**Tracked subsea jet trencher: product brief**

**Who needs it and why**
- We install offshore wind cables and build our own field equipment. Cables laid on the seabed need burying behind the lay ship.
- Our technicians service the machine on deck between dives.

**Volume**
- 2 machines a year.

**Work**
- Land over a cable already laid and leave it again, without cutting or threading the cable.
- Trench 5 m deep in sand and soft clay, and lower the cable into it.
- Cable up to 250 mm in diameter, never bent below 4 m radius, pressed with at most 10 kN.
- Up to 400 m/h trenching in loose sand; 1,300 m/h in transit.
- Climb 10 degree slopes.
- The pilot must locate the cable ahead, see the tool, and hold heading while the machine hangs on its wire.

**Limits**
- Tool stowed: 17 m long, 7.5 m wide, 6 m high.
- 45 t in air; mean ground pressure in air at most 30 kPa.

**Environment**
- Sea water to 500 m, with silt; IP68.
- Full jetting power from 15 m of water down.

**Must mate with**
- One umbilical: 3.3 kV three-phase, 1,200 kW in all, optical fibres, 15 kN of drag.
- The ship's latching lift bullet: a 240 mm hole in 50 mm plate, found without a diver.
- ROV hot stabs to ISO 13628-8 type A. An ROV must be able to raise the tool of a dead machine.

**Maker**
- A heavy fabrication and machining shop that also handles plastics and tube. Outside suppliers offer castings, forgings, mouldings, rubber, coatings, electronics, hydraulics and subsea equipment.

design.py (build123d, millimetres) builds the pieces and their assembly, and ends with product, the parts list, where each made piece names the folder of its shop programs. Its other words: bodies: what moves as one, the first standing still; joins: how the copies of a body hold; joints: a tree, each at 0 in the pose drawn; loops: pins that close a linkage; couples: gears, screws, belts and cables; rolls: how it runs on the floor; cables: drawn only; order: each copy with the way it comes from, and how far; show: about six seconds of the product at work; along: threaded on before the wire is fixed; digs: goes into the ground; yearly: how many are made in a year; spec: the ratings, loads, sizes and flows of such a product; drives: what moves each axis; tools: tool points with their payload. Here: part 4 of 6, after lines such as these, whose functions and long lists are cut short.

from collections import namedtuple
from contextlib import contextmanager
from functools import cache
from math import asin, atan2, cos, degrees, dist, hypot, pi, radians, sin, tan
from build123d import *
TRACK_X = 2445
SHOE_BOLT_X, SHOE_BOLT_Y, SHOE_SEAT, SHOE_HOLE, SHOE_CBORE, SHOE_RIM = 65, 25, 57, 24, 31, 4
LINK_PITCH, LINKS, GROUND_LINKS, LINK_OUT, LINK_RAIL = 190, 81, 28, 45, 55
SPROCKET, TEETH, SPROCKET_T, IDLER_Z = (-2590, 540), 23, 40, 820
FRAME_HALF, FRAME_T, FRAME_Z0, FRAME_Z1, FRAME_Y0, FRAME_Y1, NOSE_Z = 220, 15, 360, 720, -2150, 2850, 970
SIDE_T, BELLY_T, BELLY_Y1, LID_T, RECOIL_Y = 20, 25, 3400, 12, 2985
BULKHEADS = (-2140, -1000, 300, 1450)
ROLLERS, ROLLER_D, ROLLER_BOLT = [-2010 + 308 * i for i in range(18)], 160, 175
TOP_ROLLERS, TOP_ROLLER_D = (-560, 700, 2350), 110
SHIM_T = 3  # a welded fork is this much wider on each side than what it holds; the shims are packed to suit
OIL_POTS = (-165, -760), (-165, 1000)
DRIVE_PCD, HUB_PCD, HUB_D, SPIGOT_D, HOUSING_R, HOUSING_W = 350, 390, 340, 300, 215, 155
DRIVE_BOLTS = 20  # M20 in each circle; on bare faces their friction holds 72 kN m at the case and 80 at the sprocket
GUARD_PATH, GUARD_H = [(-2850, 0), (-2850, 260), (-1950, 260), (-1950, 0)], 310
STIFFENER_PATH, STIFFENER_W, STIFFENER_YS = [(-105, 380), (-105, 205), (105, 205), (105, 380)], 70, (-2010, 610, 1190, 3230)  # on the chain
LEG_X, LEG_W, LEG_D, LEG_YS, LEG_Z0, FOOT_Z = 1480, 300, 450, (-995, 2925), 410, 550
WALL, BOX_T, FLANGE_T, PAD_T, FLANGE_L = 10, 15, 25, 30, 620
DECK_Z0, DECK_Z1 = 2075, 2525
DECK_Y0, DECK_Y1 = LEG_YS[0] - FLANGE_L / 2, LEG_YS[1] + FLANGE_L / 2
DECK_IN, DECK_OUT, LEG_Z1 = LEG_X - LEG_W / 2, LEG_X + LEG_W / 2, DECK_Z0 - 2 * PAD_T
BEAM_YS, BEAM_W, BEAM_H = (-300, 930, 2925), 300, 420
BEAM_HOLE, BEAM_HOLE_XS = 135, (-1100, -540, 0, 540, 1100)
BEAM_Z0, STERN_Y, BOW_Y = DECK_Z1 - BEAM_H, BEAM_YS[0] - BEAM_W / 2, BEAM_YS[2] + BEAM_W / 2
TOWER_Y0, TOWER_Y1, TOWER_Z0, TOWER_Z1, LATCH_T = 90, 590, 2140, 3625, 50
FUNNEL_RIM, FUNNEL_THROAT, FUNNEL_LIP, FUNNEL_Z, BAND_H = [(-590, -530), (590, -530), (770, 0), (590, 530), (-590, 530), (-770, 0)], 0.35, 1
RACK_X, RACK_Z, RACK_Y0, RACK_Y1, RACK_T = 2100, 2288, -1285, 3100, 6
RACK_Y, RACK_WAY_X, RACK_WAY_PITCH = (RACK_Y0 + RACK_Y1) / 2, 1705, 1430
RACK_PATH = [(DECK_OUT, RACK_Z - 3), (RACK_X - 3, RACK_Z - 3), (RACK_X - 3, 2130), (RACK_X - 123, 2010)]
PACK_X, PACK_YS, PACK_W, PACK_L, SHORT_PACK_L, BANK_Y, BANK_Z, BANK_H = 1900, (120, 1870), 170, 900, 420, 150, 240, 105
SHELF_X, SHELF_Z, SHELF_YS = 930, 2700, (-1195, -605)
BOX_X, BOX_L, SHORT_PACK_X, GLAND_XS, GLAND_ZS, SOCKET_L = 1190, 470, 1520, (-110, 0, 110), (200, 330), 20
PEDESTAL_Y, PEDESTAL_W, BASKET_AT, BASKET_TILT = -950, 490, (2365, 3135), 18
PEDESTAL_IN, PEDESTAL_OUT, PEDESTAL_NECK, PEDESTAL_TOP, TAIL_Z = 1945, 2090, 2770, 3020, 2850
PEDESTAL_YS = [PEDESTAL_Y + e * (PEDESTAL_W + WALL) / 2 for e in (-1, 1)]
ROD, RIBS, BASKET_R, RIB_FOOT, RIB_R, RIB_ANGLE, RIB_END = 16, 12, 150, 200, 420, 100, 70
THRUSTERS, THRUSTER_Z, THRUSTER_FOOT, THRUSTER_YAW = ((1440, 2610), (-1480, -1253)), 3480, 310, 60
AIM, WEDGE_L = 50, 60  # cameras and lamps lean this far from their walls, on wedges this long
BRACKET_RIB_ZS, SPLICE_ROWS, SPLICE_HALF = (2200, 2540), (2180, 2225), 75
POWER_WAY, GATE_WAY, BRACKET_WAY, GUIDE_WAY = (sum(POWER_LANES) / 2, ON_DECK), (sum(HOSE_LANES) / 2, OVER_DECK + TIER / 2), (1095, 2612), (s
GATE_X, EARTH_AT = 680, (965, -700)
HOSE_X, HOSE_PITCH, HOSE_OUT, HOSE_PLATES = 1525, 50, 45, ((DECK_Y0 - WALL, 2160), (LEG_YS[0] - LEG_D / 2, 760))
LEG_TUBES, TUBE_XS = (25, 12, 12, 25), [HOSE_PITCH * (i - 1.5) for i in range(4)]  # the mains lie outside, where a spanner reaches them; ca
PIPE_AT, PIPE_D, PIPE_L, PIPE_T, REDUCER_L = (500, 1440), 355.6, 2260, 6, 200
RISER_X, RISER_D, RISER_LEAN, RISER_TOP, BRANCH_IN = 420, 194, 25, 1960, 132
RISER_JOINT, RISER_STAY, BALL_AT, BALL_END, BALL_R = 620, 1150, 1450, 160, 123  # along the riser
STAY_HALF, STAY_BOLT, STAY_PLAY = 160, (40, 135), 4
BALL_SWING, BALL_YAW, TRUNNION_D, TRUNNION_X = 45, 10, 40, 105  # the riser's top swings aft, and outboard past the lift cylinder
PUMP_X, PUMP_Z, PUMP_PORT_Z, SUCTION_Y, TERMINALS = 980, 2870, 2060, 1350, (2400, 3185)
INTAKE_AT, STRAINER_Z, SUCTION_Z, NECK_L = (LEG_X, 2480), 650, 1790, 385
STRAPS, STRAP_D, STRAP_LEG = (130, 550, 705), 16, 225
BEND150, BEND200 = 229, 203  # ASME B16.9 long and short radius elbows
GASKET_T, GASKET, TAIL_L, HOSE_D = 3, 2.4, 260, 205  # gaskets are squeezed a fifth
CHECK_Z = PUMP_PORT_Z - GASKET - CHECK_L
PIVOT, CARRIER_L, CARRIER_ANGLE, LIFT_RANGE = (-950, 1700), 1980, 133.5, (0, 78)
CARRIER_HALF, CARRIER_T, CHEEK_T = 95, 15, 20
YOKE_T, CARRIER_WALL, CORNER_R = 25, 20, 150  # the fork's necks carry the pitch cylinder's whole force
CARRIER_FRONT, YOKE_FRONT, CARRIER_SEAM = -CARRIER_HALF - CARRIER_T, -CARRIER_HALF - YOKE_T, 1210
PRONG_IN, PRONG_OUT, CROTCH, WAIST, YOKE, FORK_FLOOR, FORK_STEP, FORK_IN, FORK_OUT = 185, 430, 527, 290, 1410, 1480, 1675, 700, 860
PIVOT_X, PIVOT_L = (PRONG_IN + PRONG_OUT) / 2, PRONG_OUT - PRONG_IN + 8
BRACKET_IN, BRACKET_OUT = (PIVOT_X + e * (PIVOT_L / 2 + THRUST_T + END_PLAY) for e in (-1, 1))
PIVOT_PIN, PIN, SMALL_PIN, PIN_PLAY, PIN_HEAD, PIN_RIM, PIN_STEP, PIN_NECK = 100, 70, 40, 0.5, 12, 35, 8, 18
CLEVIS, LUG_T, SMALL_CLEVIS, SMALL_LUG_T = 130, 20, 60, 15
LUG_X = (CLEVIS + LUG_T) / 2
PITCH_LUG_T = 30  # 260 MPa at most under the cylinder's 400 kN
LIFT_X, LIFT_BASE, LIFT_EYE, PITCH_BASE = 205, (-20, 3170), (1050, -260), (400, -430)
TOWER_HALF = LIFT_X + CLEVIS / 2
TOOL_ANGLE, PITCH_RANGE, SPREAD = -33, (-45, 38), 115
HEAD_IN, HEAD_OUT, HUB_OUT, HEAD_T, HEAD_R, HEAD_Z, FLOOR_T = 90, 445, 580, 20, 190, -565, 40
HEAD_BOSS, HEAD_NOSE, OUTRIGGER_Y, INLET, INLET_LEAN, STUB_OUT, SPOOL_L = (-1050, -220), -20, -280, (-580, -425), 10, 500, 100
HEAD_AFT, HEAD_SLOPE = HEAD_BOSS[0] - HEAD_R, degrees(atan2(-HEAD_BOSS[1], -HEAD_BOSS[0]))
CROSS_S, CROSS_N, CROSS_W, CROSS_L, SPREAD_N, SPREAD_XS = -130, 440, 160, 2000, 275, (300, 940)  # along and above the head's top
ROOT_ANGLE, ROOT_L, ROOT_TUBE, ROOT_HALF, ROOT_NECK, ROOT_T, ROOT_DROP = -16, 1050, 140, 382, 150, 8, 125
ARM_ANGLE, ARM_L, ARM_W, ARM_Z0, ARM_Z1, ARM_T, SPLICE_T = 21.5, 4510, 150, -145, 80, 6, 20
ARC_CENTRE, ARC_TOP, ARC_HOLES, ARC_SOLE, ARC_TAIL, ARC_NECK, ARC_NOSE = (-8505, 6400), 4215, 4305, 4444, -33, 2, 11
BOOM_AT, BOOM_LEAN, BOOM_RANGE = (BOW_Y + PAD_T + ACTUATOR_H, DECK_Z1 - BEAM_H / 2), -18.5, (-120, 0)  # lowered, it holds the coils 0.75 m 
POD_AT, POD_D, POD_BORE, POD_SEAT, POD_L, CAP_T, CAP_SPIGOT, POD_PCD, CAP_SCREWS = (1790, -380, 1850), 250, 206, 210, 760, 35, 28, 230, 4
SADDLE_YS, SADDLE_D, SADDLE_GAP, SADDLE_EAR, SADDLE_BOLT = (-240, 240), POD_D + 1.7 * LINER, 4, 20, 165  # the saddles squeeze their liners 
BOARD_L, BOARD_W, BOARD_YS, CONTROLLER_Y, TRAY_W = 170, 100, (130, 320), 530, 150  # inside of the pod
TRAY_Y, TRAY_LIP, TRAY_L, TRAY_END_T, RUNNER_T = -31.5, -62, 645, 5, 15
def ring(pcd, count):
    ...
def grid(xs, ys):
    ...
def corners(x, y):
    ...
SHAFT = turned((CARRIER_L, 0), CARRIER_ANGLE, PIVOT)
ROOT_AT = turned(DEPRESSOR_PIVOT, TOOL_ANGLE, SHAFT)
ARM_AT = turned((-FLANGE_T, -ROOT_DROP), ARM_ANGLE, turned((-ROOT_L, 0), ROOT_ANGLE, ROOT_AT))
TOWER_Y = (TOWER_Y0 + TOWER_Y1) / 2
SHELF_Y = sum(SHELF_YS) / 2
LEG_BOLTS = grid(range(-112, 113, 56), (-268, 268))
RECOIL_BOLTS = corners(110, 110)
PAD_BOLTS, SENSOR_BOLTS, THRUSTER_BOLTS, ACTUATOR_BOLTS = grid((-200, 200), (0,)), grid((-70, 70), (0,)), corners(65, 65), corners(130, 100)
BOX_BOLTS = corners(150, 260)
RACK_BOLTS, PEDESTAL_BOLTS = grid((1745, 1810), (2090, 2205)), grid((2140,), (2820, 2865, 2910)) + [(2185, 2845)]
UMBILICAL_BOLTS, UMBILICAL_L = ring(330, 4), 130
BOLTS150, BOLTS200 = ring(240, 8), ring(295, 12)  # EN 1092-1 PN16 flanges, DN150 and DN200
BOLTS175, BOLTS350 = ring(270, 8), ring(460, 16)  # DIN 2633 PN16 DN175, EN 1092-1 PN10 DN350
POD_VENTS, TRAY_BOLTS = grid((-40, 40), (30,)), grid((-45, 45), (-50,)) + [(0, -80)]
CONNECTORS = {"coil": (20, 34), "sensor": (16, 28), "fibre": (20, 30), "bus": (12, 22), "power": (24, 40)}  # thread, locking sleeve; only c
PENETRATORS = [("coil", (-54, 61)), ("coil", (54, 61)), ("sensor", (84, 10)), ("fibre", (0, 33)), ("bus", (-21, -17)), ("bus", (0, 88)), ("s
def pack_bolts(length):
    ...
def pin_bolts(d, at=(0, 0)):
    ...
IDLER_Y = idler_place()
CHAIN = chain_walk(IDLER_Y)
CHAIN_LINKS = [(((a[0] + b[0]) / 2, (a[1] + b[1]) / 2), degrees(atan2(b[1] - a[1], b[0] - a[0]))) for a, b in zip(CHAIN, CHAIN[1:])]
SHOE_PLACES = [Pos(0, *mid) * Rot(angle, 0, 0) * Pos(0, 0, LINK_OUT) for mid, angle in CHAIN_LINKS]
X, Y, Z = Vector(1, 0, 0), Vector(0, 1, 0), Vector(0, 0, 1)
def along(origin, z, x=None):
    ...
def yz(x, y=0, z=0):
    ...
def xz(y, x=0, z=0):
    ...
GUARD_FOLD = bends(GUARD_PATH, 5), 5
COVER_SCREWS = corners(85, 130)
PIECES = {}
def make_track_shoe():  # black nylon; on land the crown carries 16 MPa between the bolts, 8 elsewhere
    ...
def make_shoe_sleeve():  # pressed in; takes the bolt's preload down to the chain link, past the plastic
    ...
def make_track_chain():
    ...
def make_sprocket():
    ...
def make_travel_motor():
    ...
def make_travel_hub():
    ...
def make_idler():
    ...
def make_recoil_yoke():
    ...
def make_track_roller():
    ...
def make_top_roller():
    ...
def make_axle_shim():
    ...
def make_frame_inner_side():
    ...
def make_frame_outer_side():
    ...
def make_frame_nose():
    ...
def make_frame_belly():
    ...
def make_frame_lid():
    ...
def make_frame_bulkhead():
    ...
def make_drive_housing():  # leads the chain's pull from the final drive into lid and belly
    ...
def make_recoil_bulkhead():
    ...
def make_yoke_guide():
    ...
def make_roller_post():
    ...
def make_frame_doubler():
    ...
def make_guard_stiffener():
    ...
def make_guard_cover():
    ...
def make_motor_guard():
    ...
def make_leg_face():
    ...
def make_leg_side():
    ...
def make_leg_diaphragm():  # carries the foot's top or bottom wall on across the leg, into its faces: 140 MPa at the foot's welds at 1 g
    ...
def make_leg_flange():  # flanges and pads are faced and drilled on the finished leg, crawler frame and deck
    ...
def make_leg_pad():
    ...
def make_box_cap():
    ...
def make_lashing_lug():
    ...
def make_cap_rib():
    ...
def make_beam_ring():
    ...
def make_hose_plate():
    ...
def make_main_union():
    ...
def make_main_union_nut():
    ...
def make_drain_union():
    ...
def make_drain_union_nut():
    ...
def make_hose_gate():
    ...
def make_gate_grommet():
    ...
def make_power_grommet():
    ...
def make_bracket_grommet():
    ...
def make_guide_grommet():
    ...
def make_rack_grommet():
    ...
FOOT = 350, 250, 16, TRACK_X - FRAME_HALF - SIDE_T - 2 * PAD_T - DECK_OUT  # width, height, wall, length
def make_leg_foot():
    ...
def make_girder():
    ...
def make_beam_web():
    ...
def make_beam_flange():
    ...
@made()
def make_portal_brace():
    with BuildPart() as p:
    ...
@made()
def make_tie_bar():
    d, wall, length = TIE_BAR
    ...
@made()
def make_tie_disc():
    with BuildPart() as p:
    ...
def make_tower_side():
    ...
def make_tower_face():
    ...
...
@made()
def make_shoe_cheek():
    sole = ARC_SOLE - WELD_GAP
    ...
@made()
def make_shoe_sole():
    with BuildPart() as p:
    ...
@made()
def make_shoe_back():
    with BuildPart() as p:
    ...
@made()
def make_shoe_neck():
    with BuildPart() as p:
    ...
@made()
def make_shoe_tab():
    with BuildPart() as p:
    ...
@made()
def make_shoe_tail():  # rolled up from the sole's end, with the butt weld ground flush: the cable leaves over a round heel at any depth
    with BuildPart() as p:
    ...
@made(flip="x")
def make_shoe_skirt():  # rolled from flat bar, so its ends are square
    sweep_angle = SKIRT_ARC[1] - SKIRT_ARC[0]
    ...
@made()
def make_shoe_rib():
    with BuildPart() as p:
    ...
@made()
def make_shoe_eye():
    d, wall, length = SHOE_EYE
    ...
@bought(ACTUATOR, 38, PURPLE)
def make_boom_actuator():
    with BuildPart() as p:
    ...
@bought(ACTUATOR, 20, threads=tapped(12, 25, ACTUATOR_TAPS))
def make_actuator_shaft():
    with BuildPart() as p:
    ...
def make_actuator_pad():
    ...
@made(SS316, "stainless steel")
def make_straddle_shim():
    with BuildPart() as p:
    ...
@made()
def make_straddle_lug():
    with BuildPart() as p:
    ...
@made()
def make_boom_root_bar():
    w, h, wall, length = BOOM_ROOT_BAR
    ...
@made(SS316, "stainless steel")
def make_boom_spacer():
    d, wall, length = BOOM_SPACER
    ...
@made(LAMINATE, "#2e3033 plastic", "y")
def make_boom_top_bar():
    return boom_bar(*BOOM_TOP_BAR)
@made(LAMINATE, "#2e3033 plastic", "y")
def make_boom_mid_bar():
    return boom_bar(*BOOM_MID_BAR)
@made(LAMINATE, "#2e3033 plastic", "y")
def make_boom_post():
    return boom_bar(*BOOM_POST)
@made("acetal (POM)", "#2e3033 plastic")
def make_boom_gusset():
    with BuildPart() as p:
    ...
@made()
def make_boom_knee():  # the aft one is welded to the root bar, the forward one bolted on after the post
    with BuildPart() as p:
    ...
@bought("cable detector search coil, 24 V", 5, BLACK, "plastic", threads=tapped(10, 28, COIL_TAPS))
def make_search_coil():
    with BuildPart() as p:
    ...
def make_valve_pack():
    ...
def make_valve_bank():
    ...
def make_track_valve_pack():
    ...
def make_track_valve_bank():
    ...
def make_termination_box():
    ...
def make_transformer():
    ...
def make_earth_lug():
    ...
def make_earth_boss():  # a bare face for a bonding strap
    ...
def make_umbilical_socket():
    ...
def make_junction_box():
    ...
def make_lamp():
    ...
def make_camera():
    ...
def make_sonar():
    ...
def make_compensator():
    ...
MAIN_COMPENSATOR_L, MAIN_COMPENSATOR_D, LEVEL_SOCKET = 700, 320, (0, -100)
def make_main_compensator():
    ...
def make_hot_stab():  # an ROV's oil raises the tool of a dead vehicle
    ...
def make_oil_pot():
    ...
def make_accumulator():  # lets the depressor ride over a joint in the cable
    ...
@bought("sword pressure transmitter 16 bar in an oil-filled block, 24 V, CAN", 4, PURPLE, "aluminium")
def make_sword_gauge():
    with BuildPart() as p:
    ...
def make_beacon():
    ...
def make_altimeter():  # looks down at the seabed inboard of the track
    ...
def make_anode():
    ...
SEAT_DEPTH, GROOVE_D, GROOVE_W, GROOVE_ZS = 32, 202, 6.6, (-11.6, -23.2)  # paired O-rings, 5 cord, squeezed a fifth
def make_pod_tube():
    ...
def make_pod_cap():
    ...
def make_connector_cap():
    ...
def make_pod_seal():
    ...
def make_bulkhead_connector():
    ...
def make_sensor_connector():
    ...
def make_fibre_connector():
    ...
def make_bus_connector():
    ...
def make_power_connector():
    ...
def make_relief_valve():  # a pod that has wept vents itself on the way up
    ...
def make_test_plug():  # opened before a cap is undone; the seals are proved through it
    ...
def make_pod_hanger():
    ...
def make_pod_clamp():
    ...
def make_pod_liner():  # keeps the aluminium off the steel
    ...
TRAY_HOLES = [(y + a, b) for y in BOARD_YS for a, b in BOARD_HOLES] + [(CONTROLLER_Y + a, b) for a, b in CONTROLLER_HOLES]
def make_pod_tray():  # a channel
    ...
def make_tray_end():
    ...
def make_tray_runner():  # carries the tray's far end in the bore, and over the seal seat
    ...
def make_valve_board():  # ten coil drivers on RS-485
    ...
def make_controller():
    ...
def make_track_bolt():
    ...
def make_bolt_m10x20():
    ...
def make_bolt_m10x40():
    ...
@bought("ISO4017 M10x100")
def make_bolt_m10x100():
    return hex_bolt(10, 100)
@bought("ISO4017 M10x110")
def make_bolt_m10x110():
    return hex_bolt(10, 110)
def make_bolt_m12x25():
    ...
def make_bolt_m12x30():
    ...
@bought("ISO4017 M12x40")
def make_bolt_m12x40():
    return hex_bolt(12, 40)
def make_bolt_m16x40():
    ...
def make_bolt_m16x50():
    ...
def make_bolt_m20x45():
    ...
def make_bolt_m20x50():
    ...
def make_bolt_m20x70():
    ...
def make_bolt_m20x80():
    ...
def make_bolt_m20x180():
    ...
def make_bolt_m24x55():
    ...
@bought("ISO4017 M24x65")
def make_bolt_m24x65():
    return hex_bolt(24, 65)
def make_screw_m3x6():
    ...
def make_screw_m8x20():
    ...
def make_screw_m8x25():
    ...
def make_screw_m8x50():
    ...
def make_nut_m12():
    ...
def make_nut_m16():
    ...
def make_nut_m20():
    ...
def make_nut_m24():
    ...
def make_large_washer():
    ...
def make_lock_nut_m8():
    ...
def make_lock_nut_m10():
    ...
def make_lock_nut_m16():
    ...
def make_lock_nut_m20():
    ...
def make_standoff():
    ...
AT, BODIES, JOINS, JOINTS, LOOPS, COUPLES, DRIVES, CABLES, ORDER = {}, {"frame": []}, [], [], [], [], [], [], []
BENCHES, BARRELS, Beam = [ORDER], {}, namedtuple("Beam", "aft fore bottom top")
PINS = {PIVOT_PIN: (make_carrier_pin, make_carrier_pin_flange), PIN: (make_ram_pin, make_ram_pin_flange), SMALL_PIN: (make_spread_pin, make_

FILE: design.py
class Link:
    """A frame of reference on a body. Everything is laid out to starboard; side -1 gives its twin to port."""

    def __init__(self, body, place=Location(), side=1):
        self.body, self.place, self.side, self.hand = body, place, side, "starboard" if side > 0 else "port"

    def at(self, place=Location(), body=None):
        return Link(body or self.body, self.place * place, self.side)

    def sides(self):
        return [Link(self.body, self.place, s) for s in (1, -1)]

    def point(self, *p):
        x, y, z = (self.place * Pos(*(p or (0, 0, 0)))).position
        return [self.side * x, y, z]

    def __call__(self, x, y, z, across=None):
        """A corner of a hose or cable; across: how a bundle lies side by side from here on."""
        return self.body, Vector(self.point(x, y, z)), across and Vector(self.way(across))

    def way(self, v):
        return list((Vector(self.point(*v)) - Vector(self.point())).normalized())

    def copy(self, piece, place=Location(), **joins):
        here = self.at(place)
        x, z = (Vector(here.way(v)) * (self.side if piece.flip == name else 1) for name, v in (("x", X), ("z", Z)))
        AT.setdefault(piece, []).append(along(here.point(), z, x))
        name = f"{piece.title}-{len(AT[piece])}"
        BODIES.setdefault(self.body, []).append(name)
        for how, others in joins.items():
            JOINS.extend([name, other, how] for other in ([others] if isinstance(others, str) else others))
        return name

    def step(self, names, way=Z, travel=1000, **more):
        moves = {"path": [list(Vector(self.way(v)) * v.length) for v in way]} if isinstance(way, list) else {"from": self.way(way), "travel": travel}
        BENCHES[-1].append({"put": names, **moves, **more})
        return names

    def put(self, piece, place=Location(), way=None, travel=1000, **joins):
        """One copy, or a list of them; without a way they come down their own z."""
        places = place if isinstance(place, list) else [place]
        names = [self.copy(piece, p, **joins) for p in places]
        (self.at(places[0]) if way is None else self).step(names, Z if way is None else way, travel)
        return names if isinstance(place, list) else names[0]

    def bolt(self, piece, face, points, travel=120):
        return self.put(piece, [face * Pos(*q) for q in points], None, travel)

    def bolt_singly(self, piece, face, points, travel=120):
        for q in points:
            self.bolt(piece, face, [q], travel)

    def bolt_round_pipe(self, piece, face, points):
        """Each bolt is brought in from the side, and then up into its hole."""
        flange = self.at(face)
        for q in points:
            flange.put(piece, Pos(*q), [Z * 100, Vector(*q).normalized() * 110])

    def pin(self, d, face, piece=None, travel=None):
        """The usual pin of this diameter, or another piece; a made pin has its flange welded on."""
        shank, flange, travel = piece or PINS[d][0], PINS[d][1], travel or 3.5 * d
        if "bought" in PIECES[shank.title]:
            self.put(shank, face, None, travel)
        else:
            with self.at(face).aside(f"{shank.title} {len(AT.get(shank, [])) + 1}", Z, travel):
                self.put(flange, face * Pos(0, 0, PIN_HEAD / 2), weld=self.put(shank, face))
        self.bolt(make_bolt_m12x30 if d > SMALL_PIN else make_bolt_m12x25, face * Pos(0, 0, PIN_HEAD), pin_bolts(d))

    def joint(self, name, kind, moves, axis=X, **more):
        JOINTS.append({"name": name, "type": kind, "on": self.body, "moves": moves.body, "at": moves.point(), "axis": list(axis), **more})
        return name

    @contextmanager
    def aside(self, name, way, travel=1000):
        BENCHES.append([])
        yield
        steps = BENCHES.pop()
        BENCHES[-1].append({"group": name, "steps": steps})
        self.step(["@" + name], way, travel)


def drive(joint, by, rated, peak, speed, brake=True):
    """Rated at 210 bar, peak at 250. A cylinder is rated by its pull, and a port relief holds its push to the same force."""
    DRIVES.append({"joint": joint, "by": by, "rated": rated, "peak": peak, "speed": speed, "brake": brake})  # on cylinders and the boom the brake is a load-holding valve


def fit_ram(name, pieces, base, eye, way, pins=X, **more):
    """A cylinder that swings between the pin of base and the pin of eye."""
    line = Vector(eye.point()) - Vector(base.point())
    tube, rod = (Link(f"{name} {part}", along(end.point(), line, pins)) for part, end in (("barrel", base), ("rod", eye)))
    base.joint(f"{name} swing", "hinge", tube, pins)
    BARRELS[name] = tube
    tube.joint(f"{name} stroke", "slide", rod, line.normalized())
    LOOPS.append({"between": [rod.body, eye.body], "at": eye.point(), "axis": list(pins)})
    return base.step([tube.copy(pieces[0]), rod.copy(pieces[1])], way, **more)


FRAME = Link("frame")
CARRIER = Link("carrier", Pos(0, *PIVOT) * Rot(CARRIER_ANGLE, 0, 0))
CRADLE = Link("cradle", Pos(0, *SHAFT) * Rot(TOOL_ANGLE, 0, 0))
HEADS = [s.at(body=f"{s.hand} sword") for s in CRADLE.sides()]
ROOT = Link("depressor", Pos(0, *ROOT_AT) * Rot(ROOT_ANGLE, 0, 0))
ARM = Link("depressor", Pos(0, *ARM_AT) * Rot(ARM_ANGLE, 0, 0))
ARC = Link("depressor", Pos(0, *ARC_CENTRE))
BOOM = Link("boom", Pos(0, *BOOM_AT) * Rot(BOOM_LEAN, 0, 0))
POD = FRAME.at(along(POD_AT, Y, -X))
BASKET = FRAME.at(Pos(BASKET_AT[0], PEDESTAL_Y, BASKET_AT[1]) * Rot(0, BASKET_TILT, 0))
RISER_AXIS = Pos(RISER_X, *PIPE_AT) * Rot(RISER_LEAN, 0, 0)
INLET_AXIS = Pos(STUB_OUT + GASKET + FLANGE_T + BEND150, *INLET) * Rot(INLET_LEAN, 0, 0)
INLET_TOP = BEND150 + SPOOL_L
DOWN, OVER = Rot(180, 0, 0), Rot(0, 180, 0)

JUNCTION_YS, JUNCTION_Z, ALTIMETER_Y = (-800, 2450), 2275, -530
STAB_AT, MAIN_COMPENSATOR = (1555, 400), xz(BEAM_YS[2] - BEAM_W / 2, 270, DECK_Z1 - BEAM_H / 2)

TO_SWORDS, TO_CARRIER = -5 * X - 8 * Z, -3 * X - Z  # the tool cameras and stern lamps look at where the swords enter the seabed, the mast cameras at the jet hoses
# cameras and lamps: piece, place on the wall, the way out of it, the way they lean, the wall
AIMED = {"stern lamp": (make_lamp, (1240, SHELF_YS[0] - WALL / 2, 2440), -Y, TO_SWORDS, "bracket"),
         "bow lamp": (make_lamp, (900, BOW_Y, 2200), Y, -Z, "bow"),
         "tool camera": (make_camera, (1360, DECK_Y0 - WALL, 2230), -Y, TO_SWORDS, "cap"),
         "mast camera": (make_camera, (1415, SHELF_YS[1] - WALL / 2, 3370), -Y, TO_CARRIER, "mast"),
         "bow camera": (make_camera, (400, BOW_Y, 2200), Y, -Z, "bow")}
WEDGES = {name: along(at, out, out.cross(lean)) for name, (_, at, out, lean, _) in AIMED.items()}
ACCUMULATOR, SWORD_GAUGE = along((-980, STERN_Y, BEAM_Z0 + 30), -Y, Z), along((HEAD_OUT, -760, -215), X, Y)
# what stands on a welded pad, to both sides: piece, face of the pad, the weldment's piece under it
FITTINGS = {**{name: (piece, WEDGES[name] * Rot(AIM, 0, 0) * Pos(0, 0, WEDGE_L), wall) for name, (piece, *_, wall) in AIMED.items()},
            "sonar": (make_sonar, along((1135, SHELF_YS[0] + 1.5 * WALL, 1795), Y, -Z), "hanger"),
            "aft compensator": (make_compensator, along((923, BEAM_YS[0] + 70, BEAM_Z0), -Z, X), "stern beam"),
            "middle compensator": (make_compensator, along((1200, BEAM_YS[1] + 70, BEAM_Z0), -Z, -X), "middle beam"),
            "bow compensator": (make_compensator, along((1150, BEAM_YS[2] + 70, BEAM_Z0), -Z, X), "bow beam"),
            "beacon": (make_beacon, along((LEG_X, 2300, DECK_Z1), Z, Y), "girder"),
            "altimeter": (make_altimeter, along((LEG_X, ALTIMETER_Y, DECK_Z0), -Z, -Y), "girder"),
            "hot stab": (make_hot_stab, along((*STAB_AT, DECK_Z1), Z, Y), "girder"),
            **{f"junction at {y}": (make_junction_box, along((DECK_IN, y, JUNCTION_Z), -X, Y), "girder") for y in JUNCTION_YS},
            **{f"anode at {y}": (make_anode, along((LEG_X, y, DECK_Z0), -Z, Y), "girder") for y in range(-300, 1501, 600)}}


def fit_on_pad(link, piece, face):
    link.put(piece, face * Pos(0, 0, LID_T), None, 300)
    link.bolt_singly(make_bolt_m10x20, face * Pos(0, 0, LID_T + 10), SENSOR_BOLTS, 420)


# The tool hangs on bushes that insulate, so each of its links has anodes of its own, and a bonding strap to the next
SLOPE, BEAM_FRONT, BEAM_TOP, ROOT_TOP = Rot(HEAD_SLOPE, 0, 0), CROSS_S + CROSS_W / 2, CROSS_N + CROSS_W / 2, ROOT_IN + ROOT_T
TOOL_ANODES = {"carrier": [along((300, 190, CARRIER_FRONT), -Z, Y)],
               "cradle": [SLOPE * along((560, BEAM_FRONT, CROSS_N), Y, X)],
               "head": [SLOPE * along((310, y, HEAD_R), Z, X) for y in (-520, -680)],
               "root": [along((110, -450, ROOT_TOP), Z, Y)]}
EARTHS = {"bracket": along((BRACKET_OUT, -760, 1980), -X, -Y), "prong": along((385, 0, CARRIER_FRONT), -Z, Y),
          "fork": along((825, 1720, YOKE_FRONT), -Z, -X), "beam end": SLOPE * along((880, BEAM_FRONT, CROSS_N), Y, -X),
          "beam front": SLOPE * along((170, BEAM_FRONT, CROSS_N), Y, -Z), "head": SLOPE * along((170, -30, HEAD_R), Z, -X),
          "beam top": SLOPE * along((170, CROSS_S, BEAM_TOP), Z, Y), "root": along((170, -130, ROOT_TOP), Z, Y)}


def fit_anode_pads(link, name, plate):
    link.put(make_sensor_pad, [face * Pos(0, 0, LID_T / 2) for face in TOOL_ANODES[name]], None, 100, weld=plate)


def fit_earth_boss(link, name, plate):
    link.put(make_earth_boss, EARTHS[name] * Pos(0, 0, LUG_T / 2), None, 100, weld=plate)


def protect(link, anodes, *earths):
    """Anodes and strap lugs go on once the weldment is painted."""
    for face in TOOL_ANODES.get(anodes, []):
        fit_on_pad(link, make_anode, face)
    for name in earths:
        link.put(make_earth_lug, EARTHS[name] * Pos(0, 0, LUG_T), None, 100)
        link.put(make_bolt_m10x20, EARTHS[name] * Pos(0, 0, LUG_T + 5), None, 100)


def rail_height(y):
    """The centre of a top roller that carries the chain at y."""
    (my, mz), angle = min((link for link in CHAIN_LINKS if link[0][1] > FRAME_Z1), key=lambda link: abs(link[0][0] - y))
    return mz + (y - my) * tan(radians(angle)) - (LINK_RAIL + TOP_ROLLER_D / 2) / cos(radians(angle))


def fit_unions(s, y, z):
    for tube, x in zip(LEG_TUBES, TUBE_XS):
        body, nut = (make_main_union, make_main_union_nut) if tube == max(LEG_TUBES) else (make_drain_union, make_drain_union_nut)
        s.put(body, Pos(HOSE_X + x, y - HOSE_OUT, z + WALL / 2), None, 100)
        s.put(nut, Pos(HOSE_X + x, y - HOSE_OUT, z - WALL / 2) * DOWN, None, 60)


def build_crawler(side):
    track = side.at(Pos(TRACK_X, 0, 0))
    skin = FRAME_HALF + SIDE_T
    belly = track.put(make_frame_belly, Pos(0, 0, FRAME_Z0 + BELLY_T / 2))
    inner = track.put(make_frame_inner_side, yz(SIDE_T / 2 - skin), -X, weld=belly)
    walls = track.put(make_frame_bulkhead, [xz(y) for y in BULKHEADS], Z, weld=[belly, inner])
    recoil = track.put(make_recoil_bulkhead, xz(RECOIL_Y - PAD_T / 2, 0, IDLER_Z), Z, weld=belly)
    outer = track.put(make_frame_outer_side, yz(skin - SIDE_T / 2), X, weld=[belly, *walls])
    lid = track.put(make_frame_lid, Pos(0, 0, FRAME_Z1 - SIDE_T / 2), Z, weld=[inner, outer])
    track.put(make_drive_housing, yz(HOUSING_W / 2 - FRAME_HALF), -Y, weld=[inner, lid, belly])
    for piece, at in [(make_anode, (0, y)) for y in ROLLERS[3:15:3]] + [(make_oil_pot, at) for at in OIL_POTS]:
        face = along((*at, FRAME_Z1), Z, Y)
        track.put(make_sensor_pad, face * Pos(0, 0, LID_T / 2), weld=lid)
        fit_on_pad(track, piece, face)
    for s, wall, turn in ((1, outer, Rot()), (-1, inner, OVER)):
        nose = track.put(make_frame_nose, yz(s * (skin - SIDE_T / 2)), X * s, weld=[wall, belly, recoil])
        track.put(make_yoke_guide, [Pos(0, 0, IDLER_Z + dz) * turn for dz in (-71, 71)], Y, weld=nose)
        track.put(make_roller_post, [yz(s * (skin + FRAME_T / 2), y, rail_height(y)) for y in TOP_ROLLERS], X * s, weld=wall)
        for y in STIFFENER_YS:
            track.put(make_guard_stiffener, yz(s * (skin + STIFFENER_W / 2), y), X * s, weld=wall if y < FRAME_Y1 else nose)
    track.put(make_frame_doubler, [yz(skin + LUG_T / 2, y, FOOT_Z) for y in LEG_YS], X, weld=outer)
    track.put(make_leg_pad, [along((-skin - PAD_T / 2, y, FOOT_Z), -X, Z) for y in LEG_YS], weld=inner)
    track.put(make_track_roller, [Pos(0, y, FRAME_Z0) for y in ROLLERS], -Z)
    track.bolt(make_bolt_m16x50, Pos(0, 0, FRAME_Z0 - 30) * OVER, grid((-ROLLER_BOLT, ROLLER_BOLT), ROLLERS))
    track.put(make_top_roller, [Pos(0, y, rail_height(y)) for y in TOP_ROLLERS], Z)
    for s in (1, -1):
        track.put(make_axle_shim, [yz(s * (skin - SHIM_T / 2), y, rail_height(y)) for y in TOP_ROLLERS], Z, 200)
        track.put(make_bolt_m20x45, [along((s * (skin + FRAME_T), y, rail_height(y)), X * s) for y in TOP_ROLLERS], None, 120)
    seated = min(CHAIN)
    clock = degrees(atan2(seated[1] - SPROCKET[1], seated[0] - SPROCKET[0]))
    wheel, idler = track.at(Pos(0, *SPROCKET) * Rot(clock, 0, 0), f"{side.hand} sprocket"), track.at(Pos(0, IDLER_Y, IDLER_Z), f"{side.hand} idler")
    motor = track.step([track.copy(make_travel_motor, Pos(0, *SPROCKET)), wheel.copy(make_travel_hub)], X)
    track.bolt(make_bolt_m20x45, along((-skin, *SPROCKET), -X, Y), ring(DRIVE_PCD, DRIVE_BOLTS), 300)
    sprocket = wheel.put(make_sprocket, yz(0))
    wheel.bolt(make_bolt_m20x70, yz(SPROCKET_T / 2), ring(HUB_PCD, DRIVE_BOLTS), 300)
    _, tread = track.step([idler.at(body="frame").copy(make_recoil_yoke), idler.copy(make_idler)], Y, 1300)
    track.bolt(make_bolt_m20x50, along((0, RECOIL_Y + 25, IDLER_Z), Y, X), RECOIL_BOLTS)
    track.put(make_motor_guard, along((-skin, 0, SPROCKET[1]), Z, Y), -X, weld=inner)
    cover = xz(GUARD_PATH[1][0] - GUARD_FOLD[1] / 2, -skin - GUARD_PATH[1][1] / 2, SPROCKET[1])
    track.put(make_guard_cover, cover * Pos(0, 0, 1.5), None, 100)
    track.bolt(make_screw_m8x25, cover * Pos(0, 0, 3), COVER_SCREWS)
    track.bolt_singly(make_lock_nut_m8, cover * Pos(0, 0, -GUARD_FOLD[1]) * DOWN, COVER_SCREWS, 20)
    chain = track.copy(make_track_chain)
    BENCHES[-1].append({"put": [chain], "in_place": "wound"})
    for place in SHOE_PLACES:
        shoe = track.put(make_track_shoe, place, X, 1700)  # slid in from the side, under the lip of the last
        track.put(make_shoe_sleeve, [place * Pos(x, y, SHOE_SEAT) for x, y in corners(SHOE_BOLT_X, SHOE_BOLT_Y)], None, 120, press=shoe)
        track.bolt(make_track_bolt, place * Pos(0, 0, SHOE_SEAT + SHOE_RIM), corners(SHOE_BOLT_X, SHOE_BOLT_Y))
    drive(track.joint(f"{side.hand} track", "hinge", wheel), motor, 45000, 54000, 68)  # 68 degrees a second are 1500 m/h
    COUPLES.append({"follows": track.joint(f"{side.hand} idler", "hinge", idler), "drive": f"{side.hand} track", "between": [tread, sprocket], "belt": chain})


def build_leg(side, y):
    leg = side.at(Pos(LEG_X, y, 0))
    foot_end, anodes = LEG_W / 2 + FOOT[3], [along((-103, -LEG_D / 2, z), -Y, Z) for z in (780, 1790)]
    with leg.aside(f"{side.hand} leg at {y}", -X):
        aft = leg.put(make_leg_face, xz((BOX_T - LEG_D) / 2))
        inner, outer = leg.put(make_leg_side, [yz(e * (LEG_W - BOX_T) / 2) for e in (-1, 1)], Y, weld=aft)
        walls = [aft, inner, outer, leg.put(make_leg_face, xz((LEG_D - BOX_T) / 2), Y, weld=[inner, outer])]
        leg.put(make_leg_flange, Pos(0, 0, LEG_Z1 + PAD_T / 2), weld=walls)
        for e in (1, -1):
            leg.put(make_leg_diaphragm, Pos(0, 0, FOOT_Z + e * (FOOT[1] - FOOT[2]) / 2), -Z, 400, weld=walls)
        leg.put(make_box_cap, Pos(0, 0, LEG_Z0 - WALL / 2), -Z, weld=walls)
        foot = leg.put(make_leg_foot, yz(foot_end - FOOT[3] / 2, 0, FOOT_Z), weld=outer)
        leg.put(make_leg_flange, along((foot_end + PAD_T / 2, 0, FOOT_Z), X, Z), weld=foot)
        leg.put(make_lashing_lug, [xz(dy, -LEG_W / 2, z) for dy, z in grid((-90, 90), (730, 1500) if y < 0 else (730,))], -X, weld=inner)
        if y < 0:
            side.put(make_hose_plate, Pos(HOSE_X, *HOSE_PLATES[1]), -Y, weld=aft)
        leg.put(make_sensor_pad, [face * Pos(0, 0, LID_T / 2) for face in anodes], weld=aft)
        for face in anodes:
            fit_on_pad(leg, make_anode, face)
    leg.bolt(make_bolt_m24x55, along((foot_end, 0, FOOT_Z), -X, Z), LEG_BOLTS, 1100)
    return inner


def build_tower(stern, mid):
    sides = [s.put(make_tower_side, yz(TOWER_HALF + LUG_T / 2), Z, 1600, weld=[stern, mid]) for s in FRAME.sides()]
    faces = FRAME.put(make_tower_face, [xz(TOWER_Y0 + LUG_T / 2), xz(TOWER_Y1 - LUG_T / 2)], Z, 1600, weld=sides)
    for s, wall in zip(FRAME.sides(), sides):
        s.put(make_tower_lug, yz(LIFT_X - LUG_X), -Y, weld=faces[0])
        s.put(make_riser_stay, RISER_AXIS * Pos(0, 0, RISER_STAY), X, 400, weld=wall)
    top = FRAME.at(Pos(0, TOWER_Y, 0))
    top.put(make_tower_diaphragm, Pos(0, 0, LIFT_BASE[1]), weld=sides + faces)
    latch, panels = top.put(make_latch_plate, Pos(0, 0, TOWER_Z1 + LATCH_T / 2), weld=sides + faces), []
    for turn in (0, 180):
        half = top.at(Rot(0, 0, turn))
        face = half.put(make_funnel_face, funnel_panel(0)[0] * Pos(0, 0, 4), Z, weld=latch)
        cheeks = [s.put(make_funnel_cheek, funnel_panel(1)[0] * Pos(0, 0, 4), X - Y, weld=[latch, face]) for s in half.sides()]
        JOINS.extend([a, b, "weld"] for a, b in zip(cheeks, panels[:0:-1]))
        panels += [face, *cheeks]
    lip = top.put(make_funnel_lip, Pos(0, 0, FUNNEL_Z + WALL / 2), weld=panels)
    for s, wall in zip(top.sides(), sides):
        s.put(make_funnel_band, Pos(0, 0, FUNNEL_Z - BAND_H / 2), X, weld=lip)
        s.put(make_lift_eye, xz(150), X, weld=wall)


def build_rack(s, girder):
    brackets = s.put(make_pedestal_bracket, [xz(y) for y in PEDESTAL_YS], X, weld=girder) if s.side > 0 else []
    s.put(make_rack_cleat, [xz(RACK_Y0 + FRAME_T / 2), xz(RACK_Y1 - FRAME_T / 2)], X, weld=girder)
    floor = s.put(make_rack_floor, xz(RACK_Y), X, weld=[girder, *brackets])
    s.put(make_rack_end, [xz(RACK_Y0 - WALL / 2), xz(RACK_Y1 + WALL / 2)], X, weld=[floor, girder])
    for e, y in ((-1, RACK_Y0), (1, RACK_Y1)):
        s.put(make_bolt_m12x25, [along((x, y + e * WALL, z), Y * e) for x, z in RACK_BOLTS], None, 100)
    for i in range(1, 5):
        y = RACK_Y0 + (RACK_Y1 - RACK_Y0) * i / 5
        rib = s.put(make_rack_rib, xz(y), X, weld=floor)
        if i != 2:
            s.put(make_rope_cleat, xz(y, RACK_PATH[3][0] + 25, RACK_PATH[3][1]), -Z, weld=rib)
    s.put(make_rack_splice, yz(RACK_X + WALL / 2, RACK_Y), X, 100)
    s.bolt(make_bolt_m16x40, yz(RACK_X + WALL, RACK_Y), RACK_SPLICE_BOLTS)
    for y, z in RACK_SPLICE_BOLTS:
        s.put(make_lock_nut_m16, along((RACK_X - RACK_T, RACK_Y + y, z), -X), None, 120)
    s.put(make_rack_post, [xz(y - 60) for y in PACK_YS], Z, weld=floor)
    s.put(make_pack_rail, [Pos(PACK_X, y + dy, RACK_Z + LUG_T / 2) for y in PACK_YS for _, dy in pack_bolts(PACK_L)[:2]], weld=floor)
    if s.side > 0:
        cheeks = s.put(make_pedestal_cheek, [xz(y) for y in PEDESTAL_YS], Z, weld=floor)
        back = s.put(make_pedestal_back, along(BACK_FOOT, Y.cross(BACK_TOP - BACK_FOOT), BACK_TOP - BACK_FOOT), Z, weld=[floor, *cheeks])
        s.put(make_pedestal_web, yz(PEDESTAL_OUT - WALL, PEDESTAL_Y), X, weld=[floor, *cheeks])
        seat = BASKET.put(make_basket_seat, Pos(0, 0, FRAME_T / 2), weld=[back, *cheeks])
        for e, y in zip((-1, 1), PEDESTAL_YS):
            s.put(make_pedestal_doubler, xz(y + e * (WALL + LID_T) / 2), Y * e, 100, weld=seat)
            for x, z in PEDESTAL_BOLTS:
                s.put(make_bolt_m10x40, along((x, y + e * (WALL / 2 + LID_T), z), Y * e), None, 100)
                s.put(make_lock_nut_m10, along((x, y - e * WALL / 2, z), -Y * e), None, 100)
        s.put(make_pod_hanger, [xz(POD_AT[1] + y, POD_AT[0], POD_AT[2]) for y in SADDLE_YS], -Z, weld=floor)
    return floor


def build_deck():
    girders = [s.put(make_girder, xz((DECK_Y0 + DECK_Y1) / 2, LEG_X, (DECK_Z0 + DECK_Z1) / 2), Z) for s in FRAME.sides()]
    beams, ways = [], []
    for y in BEAM_YS:
        beam = FRAME.at(Pos(0, y, DECK_Z1 - BEAM_H / 2))
        aft, fore = beam.put(make_beam_web, [xz(e * (BEAM_W - BOX_T) / 2) for e in (-1, 1)], Z, weld=girders)
        bottom, top = (beam.put(make_beam_flange, Pos(0, 0, e * (BEAM_H - SIDE_T) / 2), Z * e, weld=[aft, fore]) for e in (-1, 1))
        beams.append(Beam(aft, fore, bottom, top))
    stern, mid, bow = beams
    for y, beam in zip(BEAM_YS[1:], beams[1:]):
        FRAME.put(make_machine_pad, [Pos(x, y, DECK_Z1 + PAD_T / 2) for x in (-PUMP_X, 0, PUMP_X)], weld=beam.top)
    build_tower(stern.fore, mid.aft)
    FRAME.put(make_sensor_pad, ACCUMULATOR * Pos(0, 0, LID_T / 2), None, 200, weld=stern.aft)
    FRAME.put(make_actuator_pad, along((0, BOW_Y + PAD_T / 2, BOOM_AT[1]), Y, X), weld=bow.fore)
    for s, girder in zip(FRAME.sides(), girders):
        s.put(make_pack_rail, [MAIN_COMPENSATOR * Pos(0, y, LUG_T / 2) for _, y in pack_bolts(MAIN_COMPENSATOR_D)[:2]], None, 200, weld=bow.aft)
        s.put(make_inner_bracket, yz(BRACKET_IN - FLANGE_T / 2), -Y, weld=[stern.aft, stern.bottom])
        fit_earth_boss(s, "bracket", s.put(make_outer_bracket, yz(BRACKET_OUT + FLANGE_T / 2), -Y, weld=[stern.aft, stern.bottom]))
        s.put(make_beam_ring, xz(STERN_Y - 3, BEAM_HOLE_XS[3], DECK_Z1 - BEAM_H / 2), None, 200, weld=stern.aft)
        for x in STRAPS:
            hanger = s.put(make_pipe_hanger, yz(x), -Z, weld=mid.bottom)
            s.put(make_pipe_saddle, Pos(x, PIPE_AT[0], PIPE_AT[1] + SADDLE_Z + FRAME_T / 2), -Z, weld=hanger)
        caps = [s.put(make_box_cap, xz(y + e * WALL / 2, LEG_X, (DECK_Z0 + DECK_Z1) / 2), Y * e, weld=girder) for e, y in ((-1, DECK_Y0), (1, DECK_Y1))]
        s.put(make_hose_plate, Pos(HOSE_X, *HOSE_PLATES[0]), -Y, weld=caps[0])
        s.put(make_cap_rib, [Pos(DECK_IN + 5, DECK_Y0 - WALL, z) for z in (2285, 2430)], -Y, weld=caps[0])
        brackets = s.put(make_corner_bracket, [xz(y) for y in SHELF_YS], Z, weld=girder)
        s.put(make_corner_shelf, Pos(0, 0, SHELF_Z - FRAME_T / 2), weld=brackets)
        s.put(make_bracket_rib, [Pos(SHELF_X, SHELF_YS[0] - WALL / 2, z) for z in BRACKET_RIB_ZS], -Y, weld=brackets[0])
        s.put(make_guard_post, xz(SHELF_YS[0]), Z, weld=brackets[0])
        mast = s.put(make_camera_mast, xz(SHELF_YS[1] + (FRAME_T - WALL) / 2), Z, weld=brackets[1])
        gate = s.put(make_hose_gate, yz(GATE_X), Z, weld=stern.top)
        s.put(make_leg_pad, [Pos(LEG_X, y, DECK_Z0 - PAD_T / 2) * DOWN for y in LEG_YS], -Z, weld=girder)
        under = {"bracket": brackets[0], "cap": caps[0], "mast": mast, "stern beam": stern.bottom, "middle beam": mid.bottom, "bow beam": bow.bottom, "bow": bow.fore, "girder": girder,
                 "hanger": s.put(make_sonar_hanger, xz(SHELF_YS[0] + WALL), -Z, weld=brackets[0])}
        for name, (_, face, base) in FITTINGS.items():
            seat = s.at(WEDGES[name]).put(make_sensor_wedge, yz(0), Z, 200, weld=under[base]) if name in WEDGES else under[base]
            s.put(make_sensor_pad, face * Pos(0, 0, LID_T / 2), None, 200, weld=seat)
        floor = build_rack(s, girder)
        ways += [(s, make_gate_grommet, yz(GATE_X, *GATE_WAY), gate), (s, make_power_grommet, yz(GATE_X), gate), (s, make_bracket_grommet, xz(SHELF_YS[0], *BRACKET_WAY), brackets[0]),
                 (s, make_rack_grommet, [Pos(RACK_WAY_X, RACK_Y + RACK_WAY_PITCH * i, RACK_Z - RACK_T / 2) for i in (-1, 0, 1)], floor)]
    for at, girder in zip(THRUSTERS, girders):
        post = FRAME.put(make_thruster_post, Pos(*at, DECK_Z1 + THRUSTER_POST[3] / 2), weld=girder)
        FRAME.put(make_thruster_seat, Pos(*at, THRUSTER_Z - THRUSTER_FOOT - FRAME_T / 2) * Rot(0, 0, THRUSTER_YAW - 90), weld=post)
    for s, grommet, place, plate in ways:
        s.put(grommet, place, None, 50, glue=plate)


def fit_hose_tail(link, top, bolt=make_bolt_m20x50):
    link.put(make_hose_gasket, Pos(0, 0, top + FLANGE_T + GASKET / 2))
    link.put(make_hose_tail, Pos(0, 0, top + FLANGE_T + GASKET))
    link.bolt(bolt, Pos(0, 0, top + 2 * FLANGE_T + GASKET), BOLTS150, 320)


def fit_main_compensators():
    for s in FRAME.sides():
        s.put(make_main_compensator, MAIN_COMPENSATOR * Pos(0, 0, LUG_T), Z)
        for q in pack_bolts(MAIN_COMPENSATOR_D):
            s.put(make_bolt_m12x30, MAIN_COMPENSATOR * Pos(*q, LUG_T + 12), [Y * -800, Z * 1200])

def build_water():
    for machine, x in ((make_power_unit, 0), (make_pump_set, PUMP_X), (make_pump_set, -PUMP_X)):
        FRAME.put(machine, Pos(x, 0, 0), [Z * 600, Y * 3200])
        FRAME.bolt_singly(make_bolt_m20x50, Pos(x, 0, DECK_Z1 + PAD_T + 25), [(dx, y) for y in BEAM_YS[1:] for dx, _ in PAD_BOLTS], 300)
    for gasket, y in ((make_pump_gasket, PIPE_AT[0]), (make_suction_gasket, SUCTION_Y)):
        FRAME.put(gasket, [Pos(x, y, PUMP_PORT_Z - GASKET / 2) for x in (-PUMP_X, PUMP_X)], -Z)
    flange_z, droop = CHECK_Z - GASKET - FLANGE_T / 2, (-Y - Z).normalized()
    with FRAME.aside("cross pipe", [Z * -30, Y * -120, Z * -1000]):
        pipe = FRAME.put(make_cross_pipe, yz(0, *PIPE_AT))
        for s in FRAME.sides():
            riser = s.put(make_riser, RISER_AXIS * Pos(0, 0, BRANCH_IN + RISER[2] / 2), weld=pipe)
            s.put(make_riser_gusset, RISER_AXIS * yz(0), -Y, 300, weld=[pipe, riser])
            s.put(make_riser_flange, RISER_AXIS * Pos(0, 0, RISER_JOINT - JOINT_HALF + FLANGE_T / 2), weld=riser)
            down = s.put(make_downpipe, Pos(PUMP_X, PIPE_AT[0], PIPE_AT[1] + BRANCH_IN + DOWNPIPE[2] / 2), weld=pipe)
            s.put(make_pump_flange, Pos(PUMP_X, PIPE_AT[0], flange_z), weld=down)
            cone, end = s.put(make_pipe_cone, yz(PIPE_L / 2, *PIPE_AT), weld=pipe), Vector(PIPE_L / 2 + REDUCER_L, *PIPE_AT)
            bend = s.put(make_pipe_elbow, along(end, X, droop), weld=cone)
            cap = s.put(make_pipe_cap, along(end + (X + droop) * BEND200, droop, X), weld=bend)
            s.put(make_cap_collar, along(end + (X + droop) * BEND200 + droop * (LUG_T / 2), droop), None, 200, weld=cap)
        for s in FRAME.sides():
            s.put(make_pump_gasket, Pos(PUMP_X, PIPE_AT[0], CHECK_Z - GASKET / 2))
            s.put(make_non_return_valve, Pos(PUMP_X, PIPE_AT[0], CHECK_Z))
    for s in FRAME.sides():
        s.put(make_pipe_strap, [yz(x, *PIPE_AT) for x in STRAPS], -Z, 500)
        s.bolt_singly(make_lock_nut_m16, Pos(0, PIPE_AT[0], PIPE_AT[1] + SADDLE_Z + FRAME_T), grid(STRAPS, (-STRAP_R, STRAP_R)), 130)
        for x, y in BOLTS200:  # the long bolts come in over the cross pipe
            s.put(make_bolt_m20x180, Pos(PUMP_X + x, PIPE_AT[0] + y, flange_z - FLANGE_T / 2) * DOWN, [Z * -200, Y * (450 if y > 0 else -300)])
    for s in FRAME.sides():
        build_intake(s)


def fit_keeper(stay, angle, travel):
    stay.put(make_riser_keeper, Rot(0, 0, angle), X, travel)
    for piece, z in ((make_large_washer, 0), (make_bolt_m12x30, 3)):
        stay.put(piece, [Rot(0, 0, angle) * DOWN * Pos(*q, LID_T / 2 + z) for q in corners(*STAY_BOLT)[2:]], [Z * -100, X * travel])


def build_riser(s):
    """The hose draws the top of the riser aft as the tool goes down; at the end of the lift's range its bends are then three diameters in radius.
    The ball joint wears, so it is welded into a spool with a flange at each end."""
    axis, centre = s.at(RISER_AXIS), s.at(RISER_AXIS * Pos(0, 0, BALL_AT) * Rot(0, 0, BALL_YAW))
    top, joint, stay = centre.at(body=f"{s.hand} riser"), axis.at(Pos(0, 0, RISER_JOINT)), axis.at(Pos(0, 0, RISER_STAY - LID_T))
    way_out = [Z * 10, X * 170 + Z * 200, X * 60 + Y * 110, Z * 650, (Z - Y) * 800]  # off the flange, out of the fork, up between beam and pump
    fit_keeper(stay, 180, 375)
    joint.put(make_riser_gasket, way=way_out)
    with axis.aside(f"{s.hand} ball spool", way_out):
        flange = joint.put(make_neck_flange, Pos(0, 0, JOINT_HALF - FLANGE_T / 2))
        neck = joint.put(make_riser_neck, Pos(0, 0, JOINT_HALF + RISER_NECK[2] / 2), weld=flange)
        _, ball = centre.step([centre.copy(make_riser_socket, weld=neck), top.copy(make_riser_ball)])
        spool = top.put(make_riser_spool, Pos(0, 0, BALL_END + RISER_SPOOL[2] / 2), weld=ball)
        top.put(make_tapped_flange, Pos(0, 0, RISER_TOP - BALL_AT + FLANGE_T / 2), weld=spool)
    joint.bolt_round_pipe(make_bolt_m20x50, Pos(0, 0, -JOINT_HALF) * DOWN, BOLTS175)
    fit_keeper(stay, 0, 250)
    fit_hose_tail(top, RISER_TOP - BALL_AT)
    centre.joint(top.body, "hinge", top, Vector(centre.way(X)) * s.side, range=(0, BALL_SWING), holds_by="load")


def build_intake(s):
    port, drop = Vector(PUMP_X, SUCTION_Y, SUCTION_Z), Vector(*INTAKE_AT, SUCTION_Z)
    run, joint = (drop - port).normalized(), s.at(Pos(*INTAKE_AT, SUCTION_JOINT_Z))
    with s.aside(f"{s.hand} intake", [Z * -100, X * -900, Z * -2000]):
        middle = Vector(PUMP_X, SUCTION_Y, NECK_Z)
        flange = s.put(make_suction_flange, Pos(middle + Z * (NECK_L + FLANGE_T) / 2))
        neck = s.put(make_suction_neck, along(middle, Z, run.cross(Z)), -Z, weld=flange)
        tube = s.put(make_suction_run, along(port + run * (BRANCH_IN + SUCTION_RUN[2] / 2), run), weld=neck)
        s.put(make_main_strainer, along(middle - Z * NECK_L / 2, -Z, X), weld=neck)
        bend = s.put(make_pipe_elbow, along(drop - run * BEND200, run, -Z), weld=tube)
        joint.put(make_pump_flange, Pos(0, 0, JOINT_HALF - FLANGE_T / 2), -Z, weld=bend)
        joint.put(make_pump_gasket, way=-Z)
        with joint.aside(f"{s.hand} strainer", -Z):
            flange, foot = joint.put(make_pump_flange, Pos(0, 0, FLANGE_T / 2 - JOINT_HALF)), -JOINT_HALF - SUCTION_PIPE[2]
            tube = joint.put(make_suction_pipe, Pos(0, 0, (foot - JOINT_HALF) / 2), -Z, weld=flange)
            bend = joint.put(make_pipe_elbow, along((0, 0, foot), -Z, -Y), weld=tube)
            joint.put(make_strainer, xz(-BEND200, 0, foot - BEND200), weld=bend)
        joint.bolt_singly(make_bolt_m20x80, Pos(0, 0, -JOINT_HALF) * DOWN, BOLTS200)
        joint.bolt_singly(make_lock_nut_m20, Pos(0, 0, JOINT_HALF), BOLTS200, 30)
    s.bolt_round_pipe(make_bolt_m20x50, Pos(PUMP_X, SUCTION_Y, PUMP_PORT_Z - GASKET - FLANGE_T) * DOWN, BOLTS350)


def build_pod():
    front = POD.at(Pos(0, 0, POD_L / 2))
    tray = front.at(Pos(0, 0, -CAP_SPIGOT - TRAY_END_T))
    deck = tray.at(along((0, TRAY_Y - 1.5, TRAY_END_T), Y, -Z))
    sockets = {"coil": make_bulkhead_connector, "sensor": make_sensor_connector, "fibre": make_fibre_connector, "bus": make_bus_connector, "power": make_power_connector}
    nuts = {12: make_nut_m12, 16: make_nut_m16, 20: make_nut_m20, 24: make_nut_m24}
    tube = POD.put(make_pod_tube)
    liners = [POD.put(make_pod_liner, Pos(0, 0, y), Z * y, 300, glue=tube) for y in SADDLE_YS]
    for end, cap in ((front, make_connector_cap), (POD.at(OVER * Pos(0, 0, POD_L / 2)), make_pod_cap)):
        with end.aside(cap.title, Z, 800):
            end.put(cap)
            for z in GROOVE_ZS:
                end.put(make_pod_seal, Pos(0, 0, z + GROOVE_W / 2), -Z, 100)
            if end is not front:
                for piece, at in zip((make_relief_valve, make_test_plug), POD_VENTS):
                    end.bolt(piece, Pos(0, 0, CAP_T), [at])
            else:
                for kind, at in PENETRATORS:
                    end.put(sockets[kind], Pos(*at, CAP_T), None, 150)
                    end.put(nuts[CONNECTORS[kind][0]], Pos(*at, -CAP_SPIGOT) * OVER, None, 120)
                with end.aside("tray", -Z, 200):
                    sheet = tray.put(make_pod_tray)
                    tray.put(make_tray_end, Pos(0, 0, TRAY_END_T / 2), weld=sheet)
                    tray.put(make_tray_end, Pos(0, 0, -TRAY_L - TRAY_END_T / 2), -Z, weld=sheet)
                    tray.put(make_tray_runner, Pos(0, 0, -TRAY_L - TRAY_END_T - RUNNER_T / 2), -Z)
                    tray.bolt(make_screw_m8x20, Pos(0, 0, -TRAY_L), TRAY_BOLTS)
                    deck.put(make_standoff, [Pos(*q) for q in TRAY_HOLES], -Z, 50, press=sheet)
                tray.bolt(make_screw_m8x20, OVER, TRAY_BOLTS)
                deck.put(make_valve_board, [Pos(y, 0, 10) for y in BOARD_YS], Z, 200)
                deck.put(make_controller, Pos(CONTROLLER_Y, 0, 10), Z, 200)
                deck.bolt(make_screw_m3x6, Pos(0, 0, 11.6), TRAY_HOLES)
        end.bolt(make_screw_m8x50, Pos(0, 0, CAP_T), ring(POD_PCD, CAP_SCREWS))
    return liners


def build_outfit():
    for s, box in zip(FRAME.sides(), (make_termination_box, make_transformer)):
        s.put(box, Pos(BOX_X, SHELF_Y, SHELF_Z), [Z * 150, X * -70, Z * 850])
        s.bolt(make_bolt_m12x25, Pos(BOX_X, SHELF_Y, SHELF_Z + 12), BOX_BOLTS)
        s.put(make_earth_lug, Pos(*EARTH_AT, SHELF_Z))
        s.bolt(make_bolt_m10x20, Pos(0, 0, SHELF_Z + 5), [EARTH_AT])
        protect(s, None, "bracket")
        for plate in HOSE_PLATES:
            fit_unions(s, *plate)
        pack = s.at(Pos(SHORT_PACK_X, SHELF_Y, SHELF_Z))
        pack.step([pack.copy(make_track_valve_pack), pack.copy(make_track_valve_bank, xz(-SHORT_PACK_L / 2, 0, BANK_Z))], [X * 280, Z * 1200])
        pack.bolt_singly(make_bolt_m12x25, Pos(0, 0, 12), pack_bolts(SHORT_PACK_L), 50)
        for y in PACK_YS:
            pack = s.at(Pos(PACK_X, y, RACK_Z + LUG_T))
            pack.step([pack.copy(make_valve_pack), pack.copy(make_valve_bank, yz(PACK_W / 2, BANK_Y, BANK_Z))])
            pack.bolt(make_bolt_m12x30, Pos(0, 0, 12), pack_bolts(PACK_L))
        for piece, face, _ in FITTINGS.values():
            fit_on_pad(s, piece, face)
    FRAME.put(make_accumulator, ACCUMULATOR * Pos(0, 0, LID_T), -Z, 400)
    FRAME.bolt_singly(make_bolt_m10x20, ACCUMULATOR * Pos(0, 0, LID_T + 10), SENSOR_BOLTS, 100)
    with FRAME.aside("pod", -Z, 500):
        liners = build_pod()
    for y, liner in zip(SADDLE_YS, liners):
        POD.put(make_pod_clamp, Pos(0, 0, y), -Y, 200, clamp=liner)
        POD.bolt(make_bolt_m10x40, xz(-SADDLE_GAP / 2 - SADDLE_EAR, 0, y), grid((-SADDLE_BOLT, SADDLE_BOLT), (0,)), 200)
    seat = BASKET.at(Pos(0, 0, FRAME_T + WALL))
    with seat.aside("basket", Z):
        rim = seat.put(make_basket_hoop_f, Pos(0, 0, HOOP_PLACES[-1][1]))
        ribs = seat.put(make_basket_rib, [Rot(0, 0, 360 * (i + 0.5) / RIBS) * xz(0) for i in range(RIBS)], Z, weld=rim)
        hoops = (make_basket_hoop_a, make_basket_hoop_a, make_basket_hoop_b, make_basket_hoop_c, make_basket_hoop_d, make_basket_hoop_e)
        for hoop, (_, z) in list(zip(hoops, HOOP_PLACES))[::-1]:
            seat.put(hoop, Pos(0, 0, z), -Z, weld=ribs)
        seat.put(make_basket_foot, Pos(0, 0, -WALL / 2), -Z, weld=ribs)
    seat.bolt_singly(make_bolt_m12x25, Location(), ring(2 * BASKET_R + 90, 6))
    BASKET.put(make_umbilical_socket, DOWN, [Z * -40, X * 800])
    BASKET.bolt_singly(make_bolt_m12x25, DOWN * Pos(0, 0, 12), UMBILICAL_BOLTS, 330)
    for name, at in zip(("bow thruster", "stern thruster"), THRUSTERS):
        duct = FRAME.at(Pos(*at, THRUSTER_Z) * Rot(0, 0, THRUSTER_YAW - 90))
        screw = duct.at(body=name)
        drive(duct.joint(name, "hinge", screw, duct.way(X)), duct.step([duct.copy(make_thruster_duct), screw.copy(make_propeller)]), 250, 300, 7200, False)
        duct.bolt_singly(make_bolt_m12x25, Pos(0, 0, 12 - THRUSTER_FOOT), THRUSTER_BOLTS, 30)


def build_carrier():
    skin, yoke_skin, guide_ys = CARRIER_HALF + CARRIER_T / 2, CARRIER_HALF + YOKE_T / 2, (CROTCH - 50, 860)
    with CARRIER.aside("carrier", Z, 2000):
        front = CARRIER.put(make_carrier_plate, Pos(0, 0, -skin))
        yoke = CARRIER.put(make_yoke_plate, Pos(0, 0, -yoke_skin), weld=front)
        webs = [CARRIER.put(make_carrier_throat, way=Z, weld=yoke), CARRIER.put(make_carrier_crotch, xz(CROTCH + WALL / 2), Z, weld=front)]
        seats = []
        for s in CARRIER.sides():
            prongs = s.put(make_prong_cheek, [yz(PRONG_IN + CHEEK_T / 2), yz(PRONG_OUT - CHEEK_T / 2)], Z, weld=front)
            webs += [s.put(make_carrier_rib, yz(LIFT_X / 2), Z, weld=[front, yoke, *webs[:2]]), *prongs, s.put(make_carrier_side, way=Z, weld=[front, yoke])]
            guides = [s.put(make_hose_guide, xz(guide_ys[0]), X, weld=prongs[1]), s.put(make_waist_guide, xz(guide_ys[1]), X, weld=webs[-1])]
            forks = s.put(make_fork_cheek, [yz(FORK_IN + CHEEK_T / 2), yz(FORK_OUT - CHEEK_T / 2)], Z, weld=[yoke, webs[-1]])
            webs += forks
            seats.append((s.put(make_pivot_boss, yz(PIVOT_X), weld=prongs), s.put(make_fork_boss, yz((FORK_IN + FORK_OUT) / 2, CARRIER_L), weld=forks), guides))
        # the aft skin is stitched to the ribs through the flooding holes
        back = CARRIER.put(make_carrier_plate, Pos(0, 0, skin), Z, weld=[web for web in webs if not web.startswith(("Fork", "Carrier throat"))])
        CARRIER.put(make_yoke_plate, Pos(0, 0, yoke_skin), Z, weld=[back] + [web for web in webs if not web.startswith(("Prong", "Carrier crotch"))])
        for s in CARRIER.sides():
            s.put(make_pitch_lug, yz((CLEVIS + PITCH_LUG_T) / 2), -Z, weld=[front, webs[1]])
            s.put(make_lift_lug, [yz(LIFT_X + e * LUG_X) for e in (-1, 1)], -Z, weld=front)
            fit_anode_pads(s, "carrier", front)
            fit_earth_boss(s, "prong", front)
            fit_earth_boss(s, "fork", yoke)
        for s, (pivot, fork, guides) in zip(CARRIER.sides(), seats):
            for y, guide in zip(guide_ys, guides):
                s.put(make_guide_grommet, xz(y, *GUIDE_WAY), None, 50, glue=guide)
            for e in (-1, 1):
                s.put(make_pivot_bush, along((PIVOT_X + e * PIVOT_L / 2, 0, 0), X * e), None, 120, glue=pivot)
            s.put(make_shaft_bush, yz(FORK_OUT - SHAFT_BUSH[2] / 2, CARRIER_L), glue=fork)
            protect(s, "carrier", "prong", "fork")
    FRAME.joint("lift", "hinge", CARRIER, range=LIFT_RANGE)
    for s in FRAME.sides():
        s.pin(PIVOT_PIN, yz(BRACKET_OUT + FLANGE_T, *PIVOT))
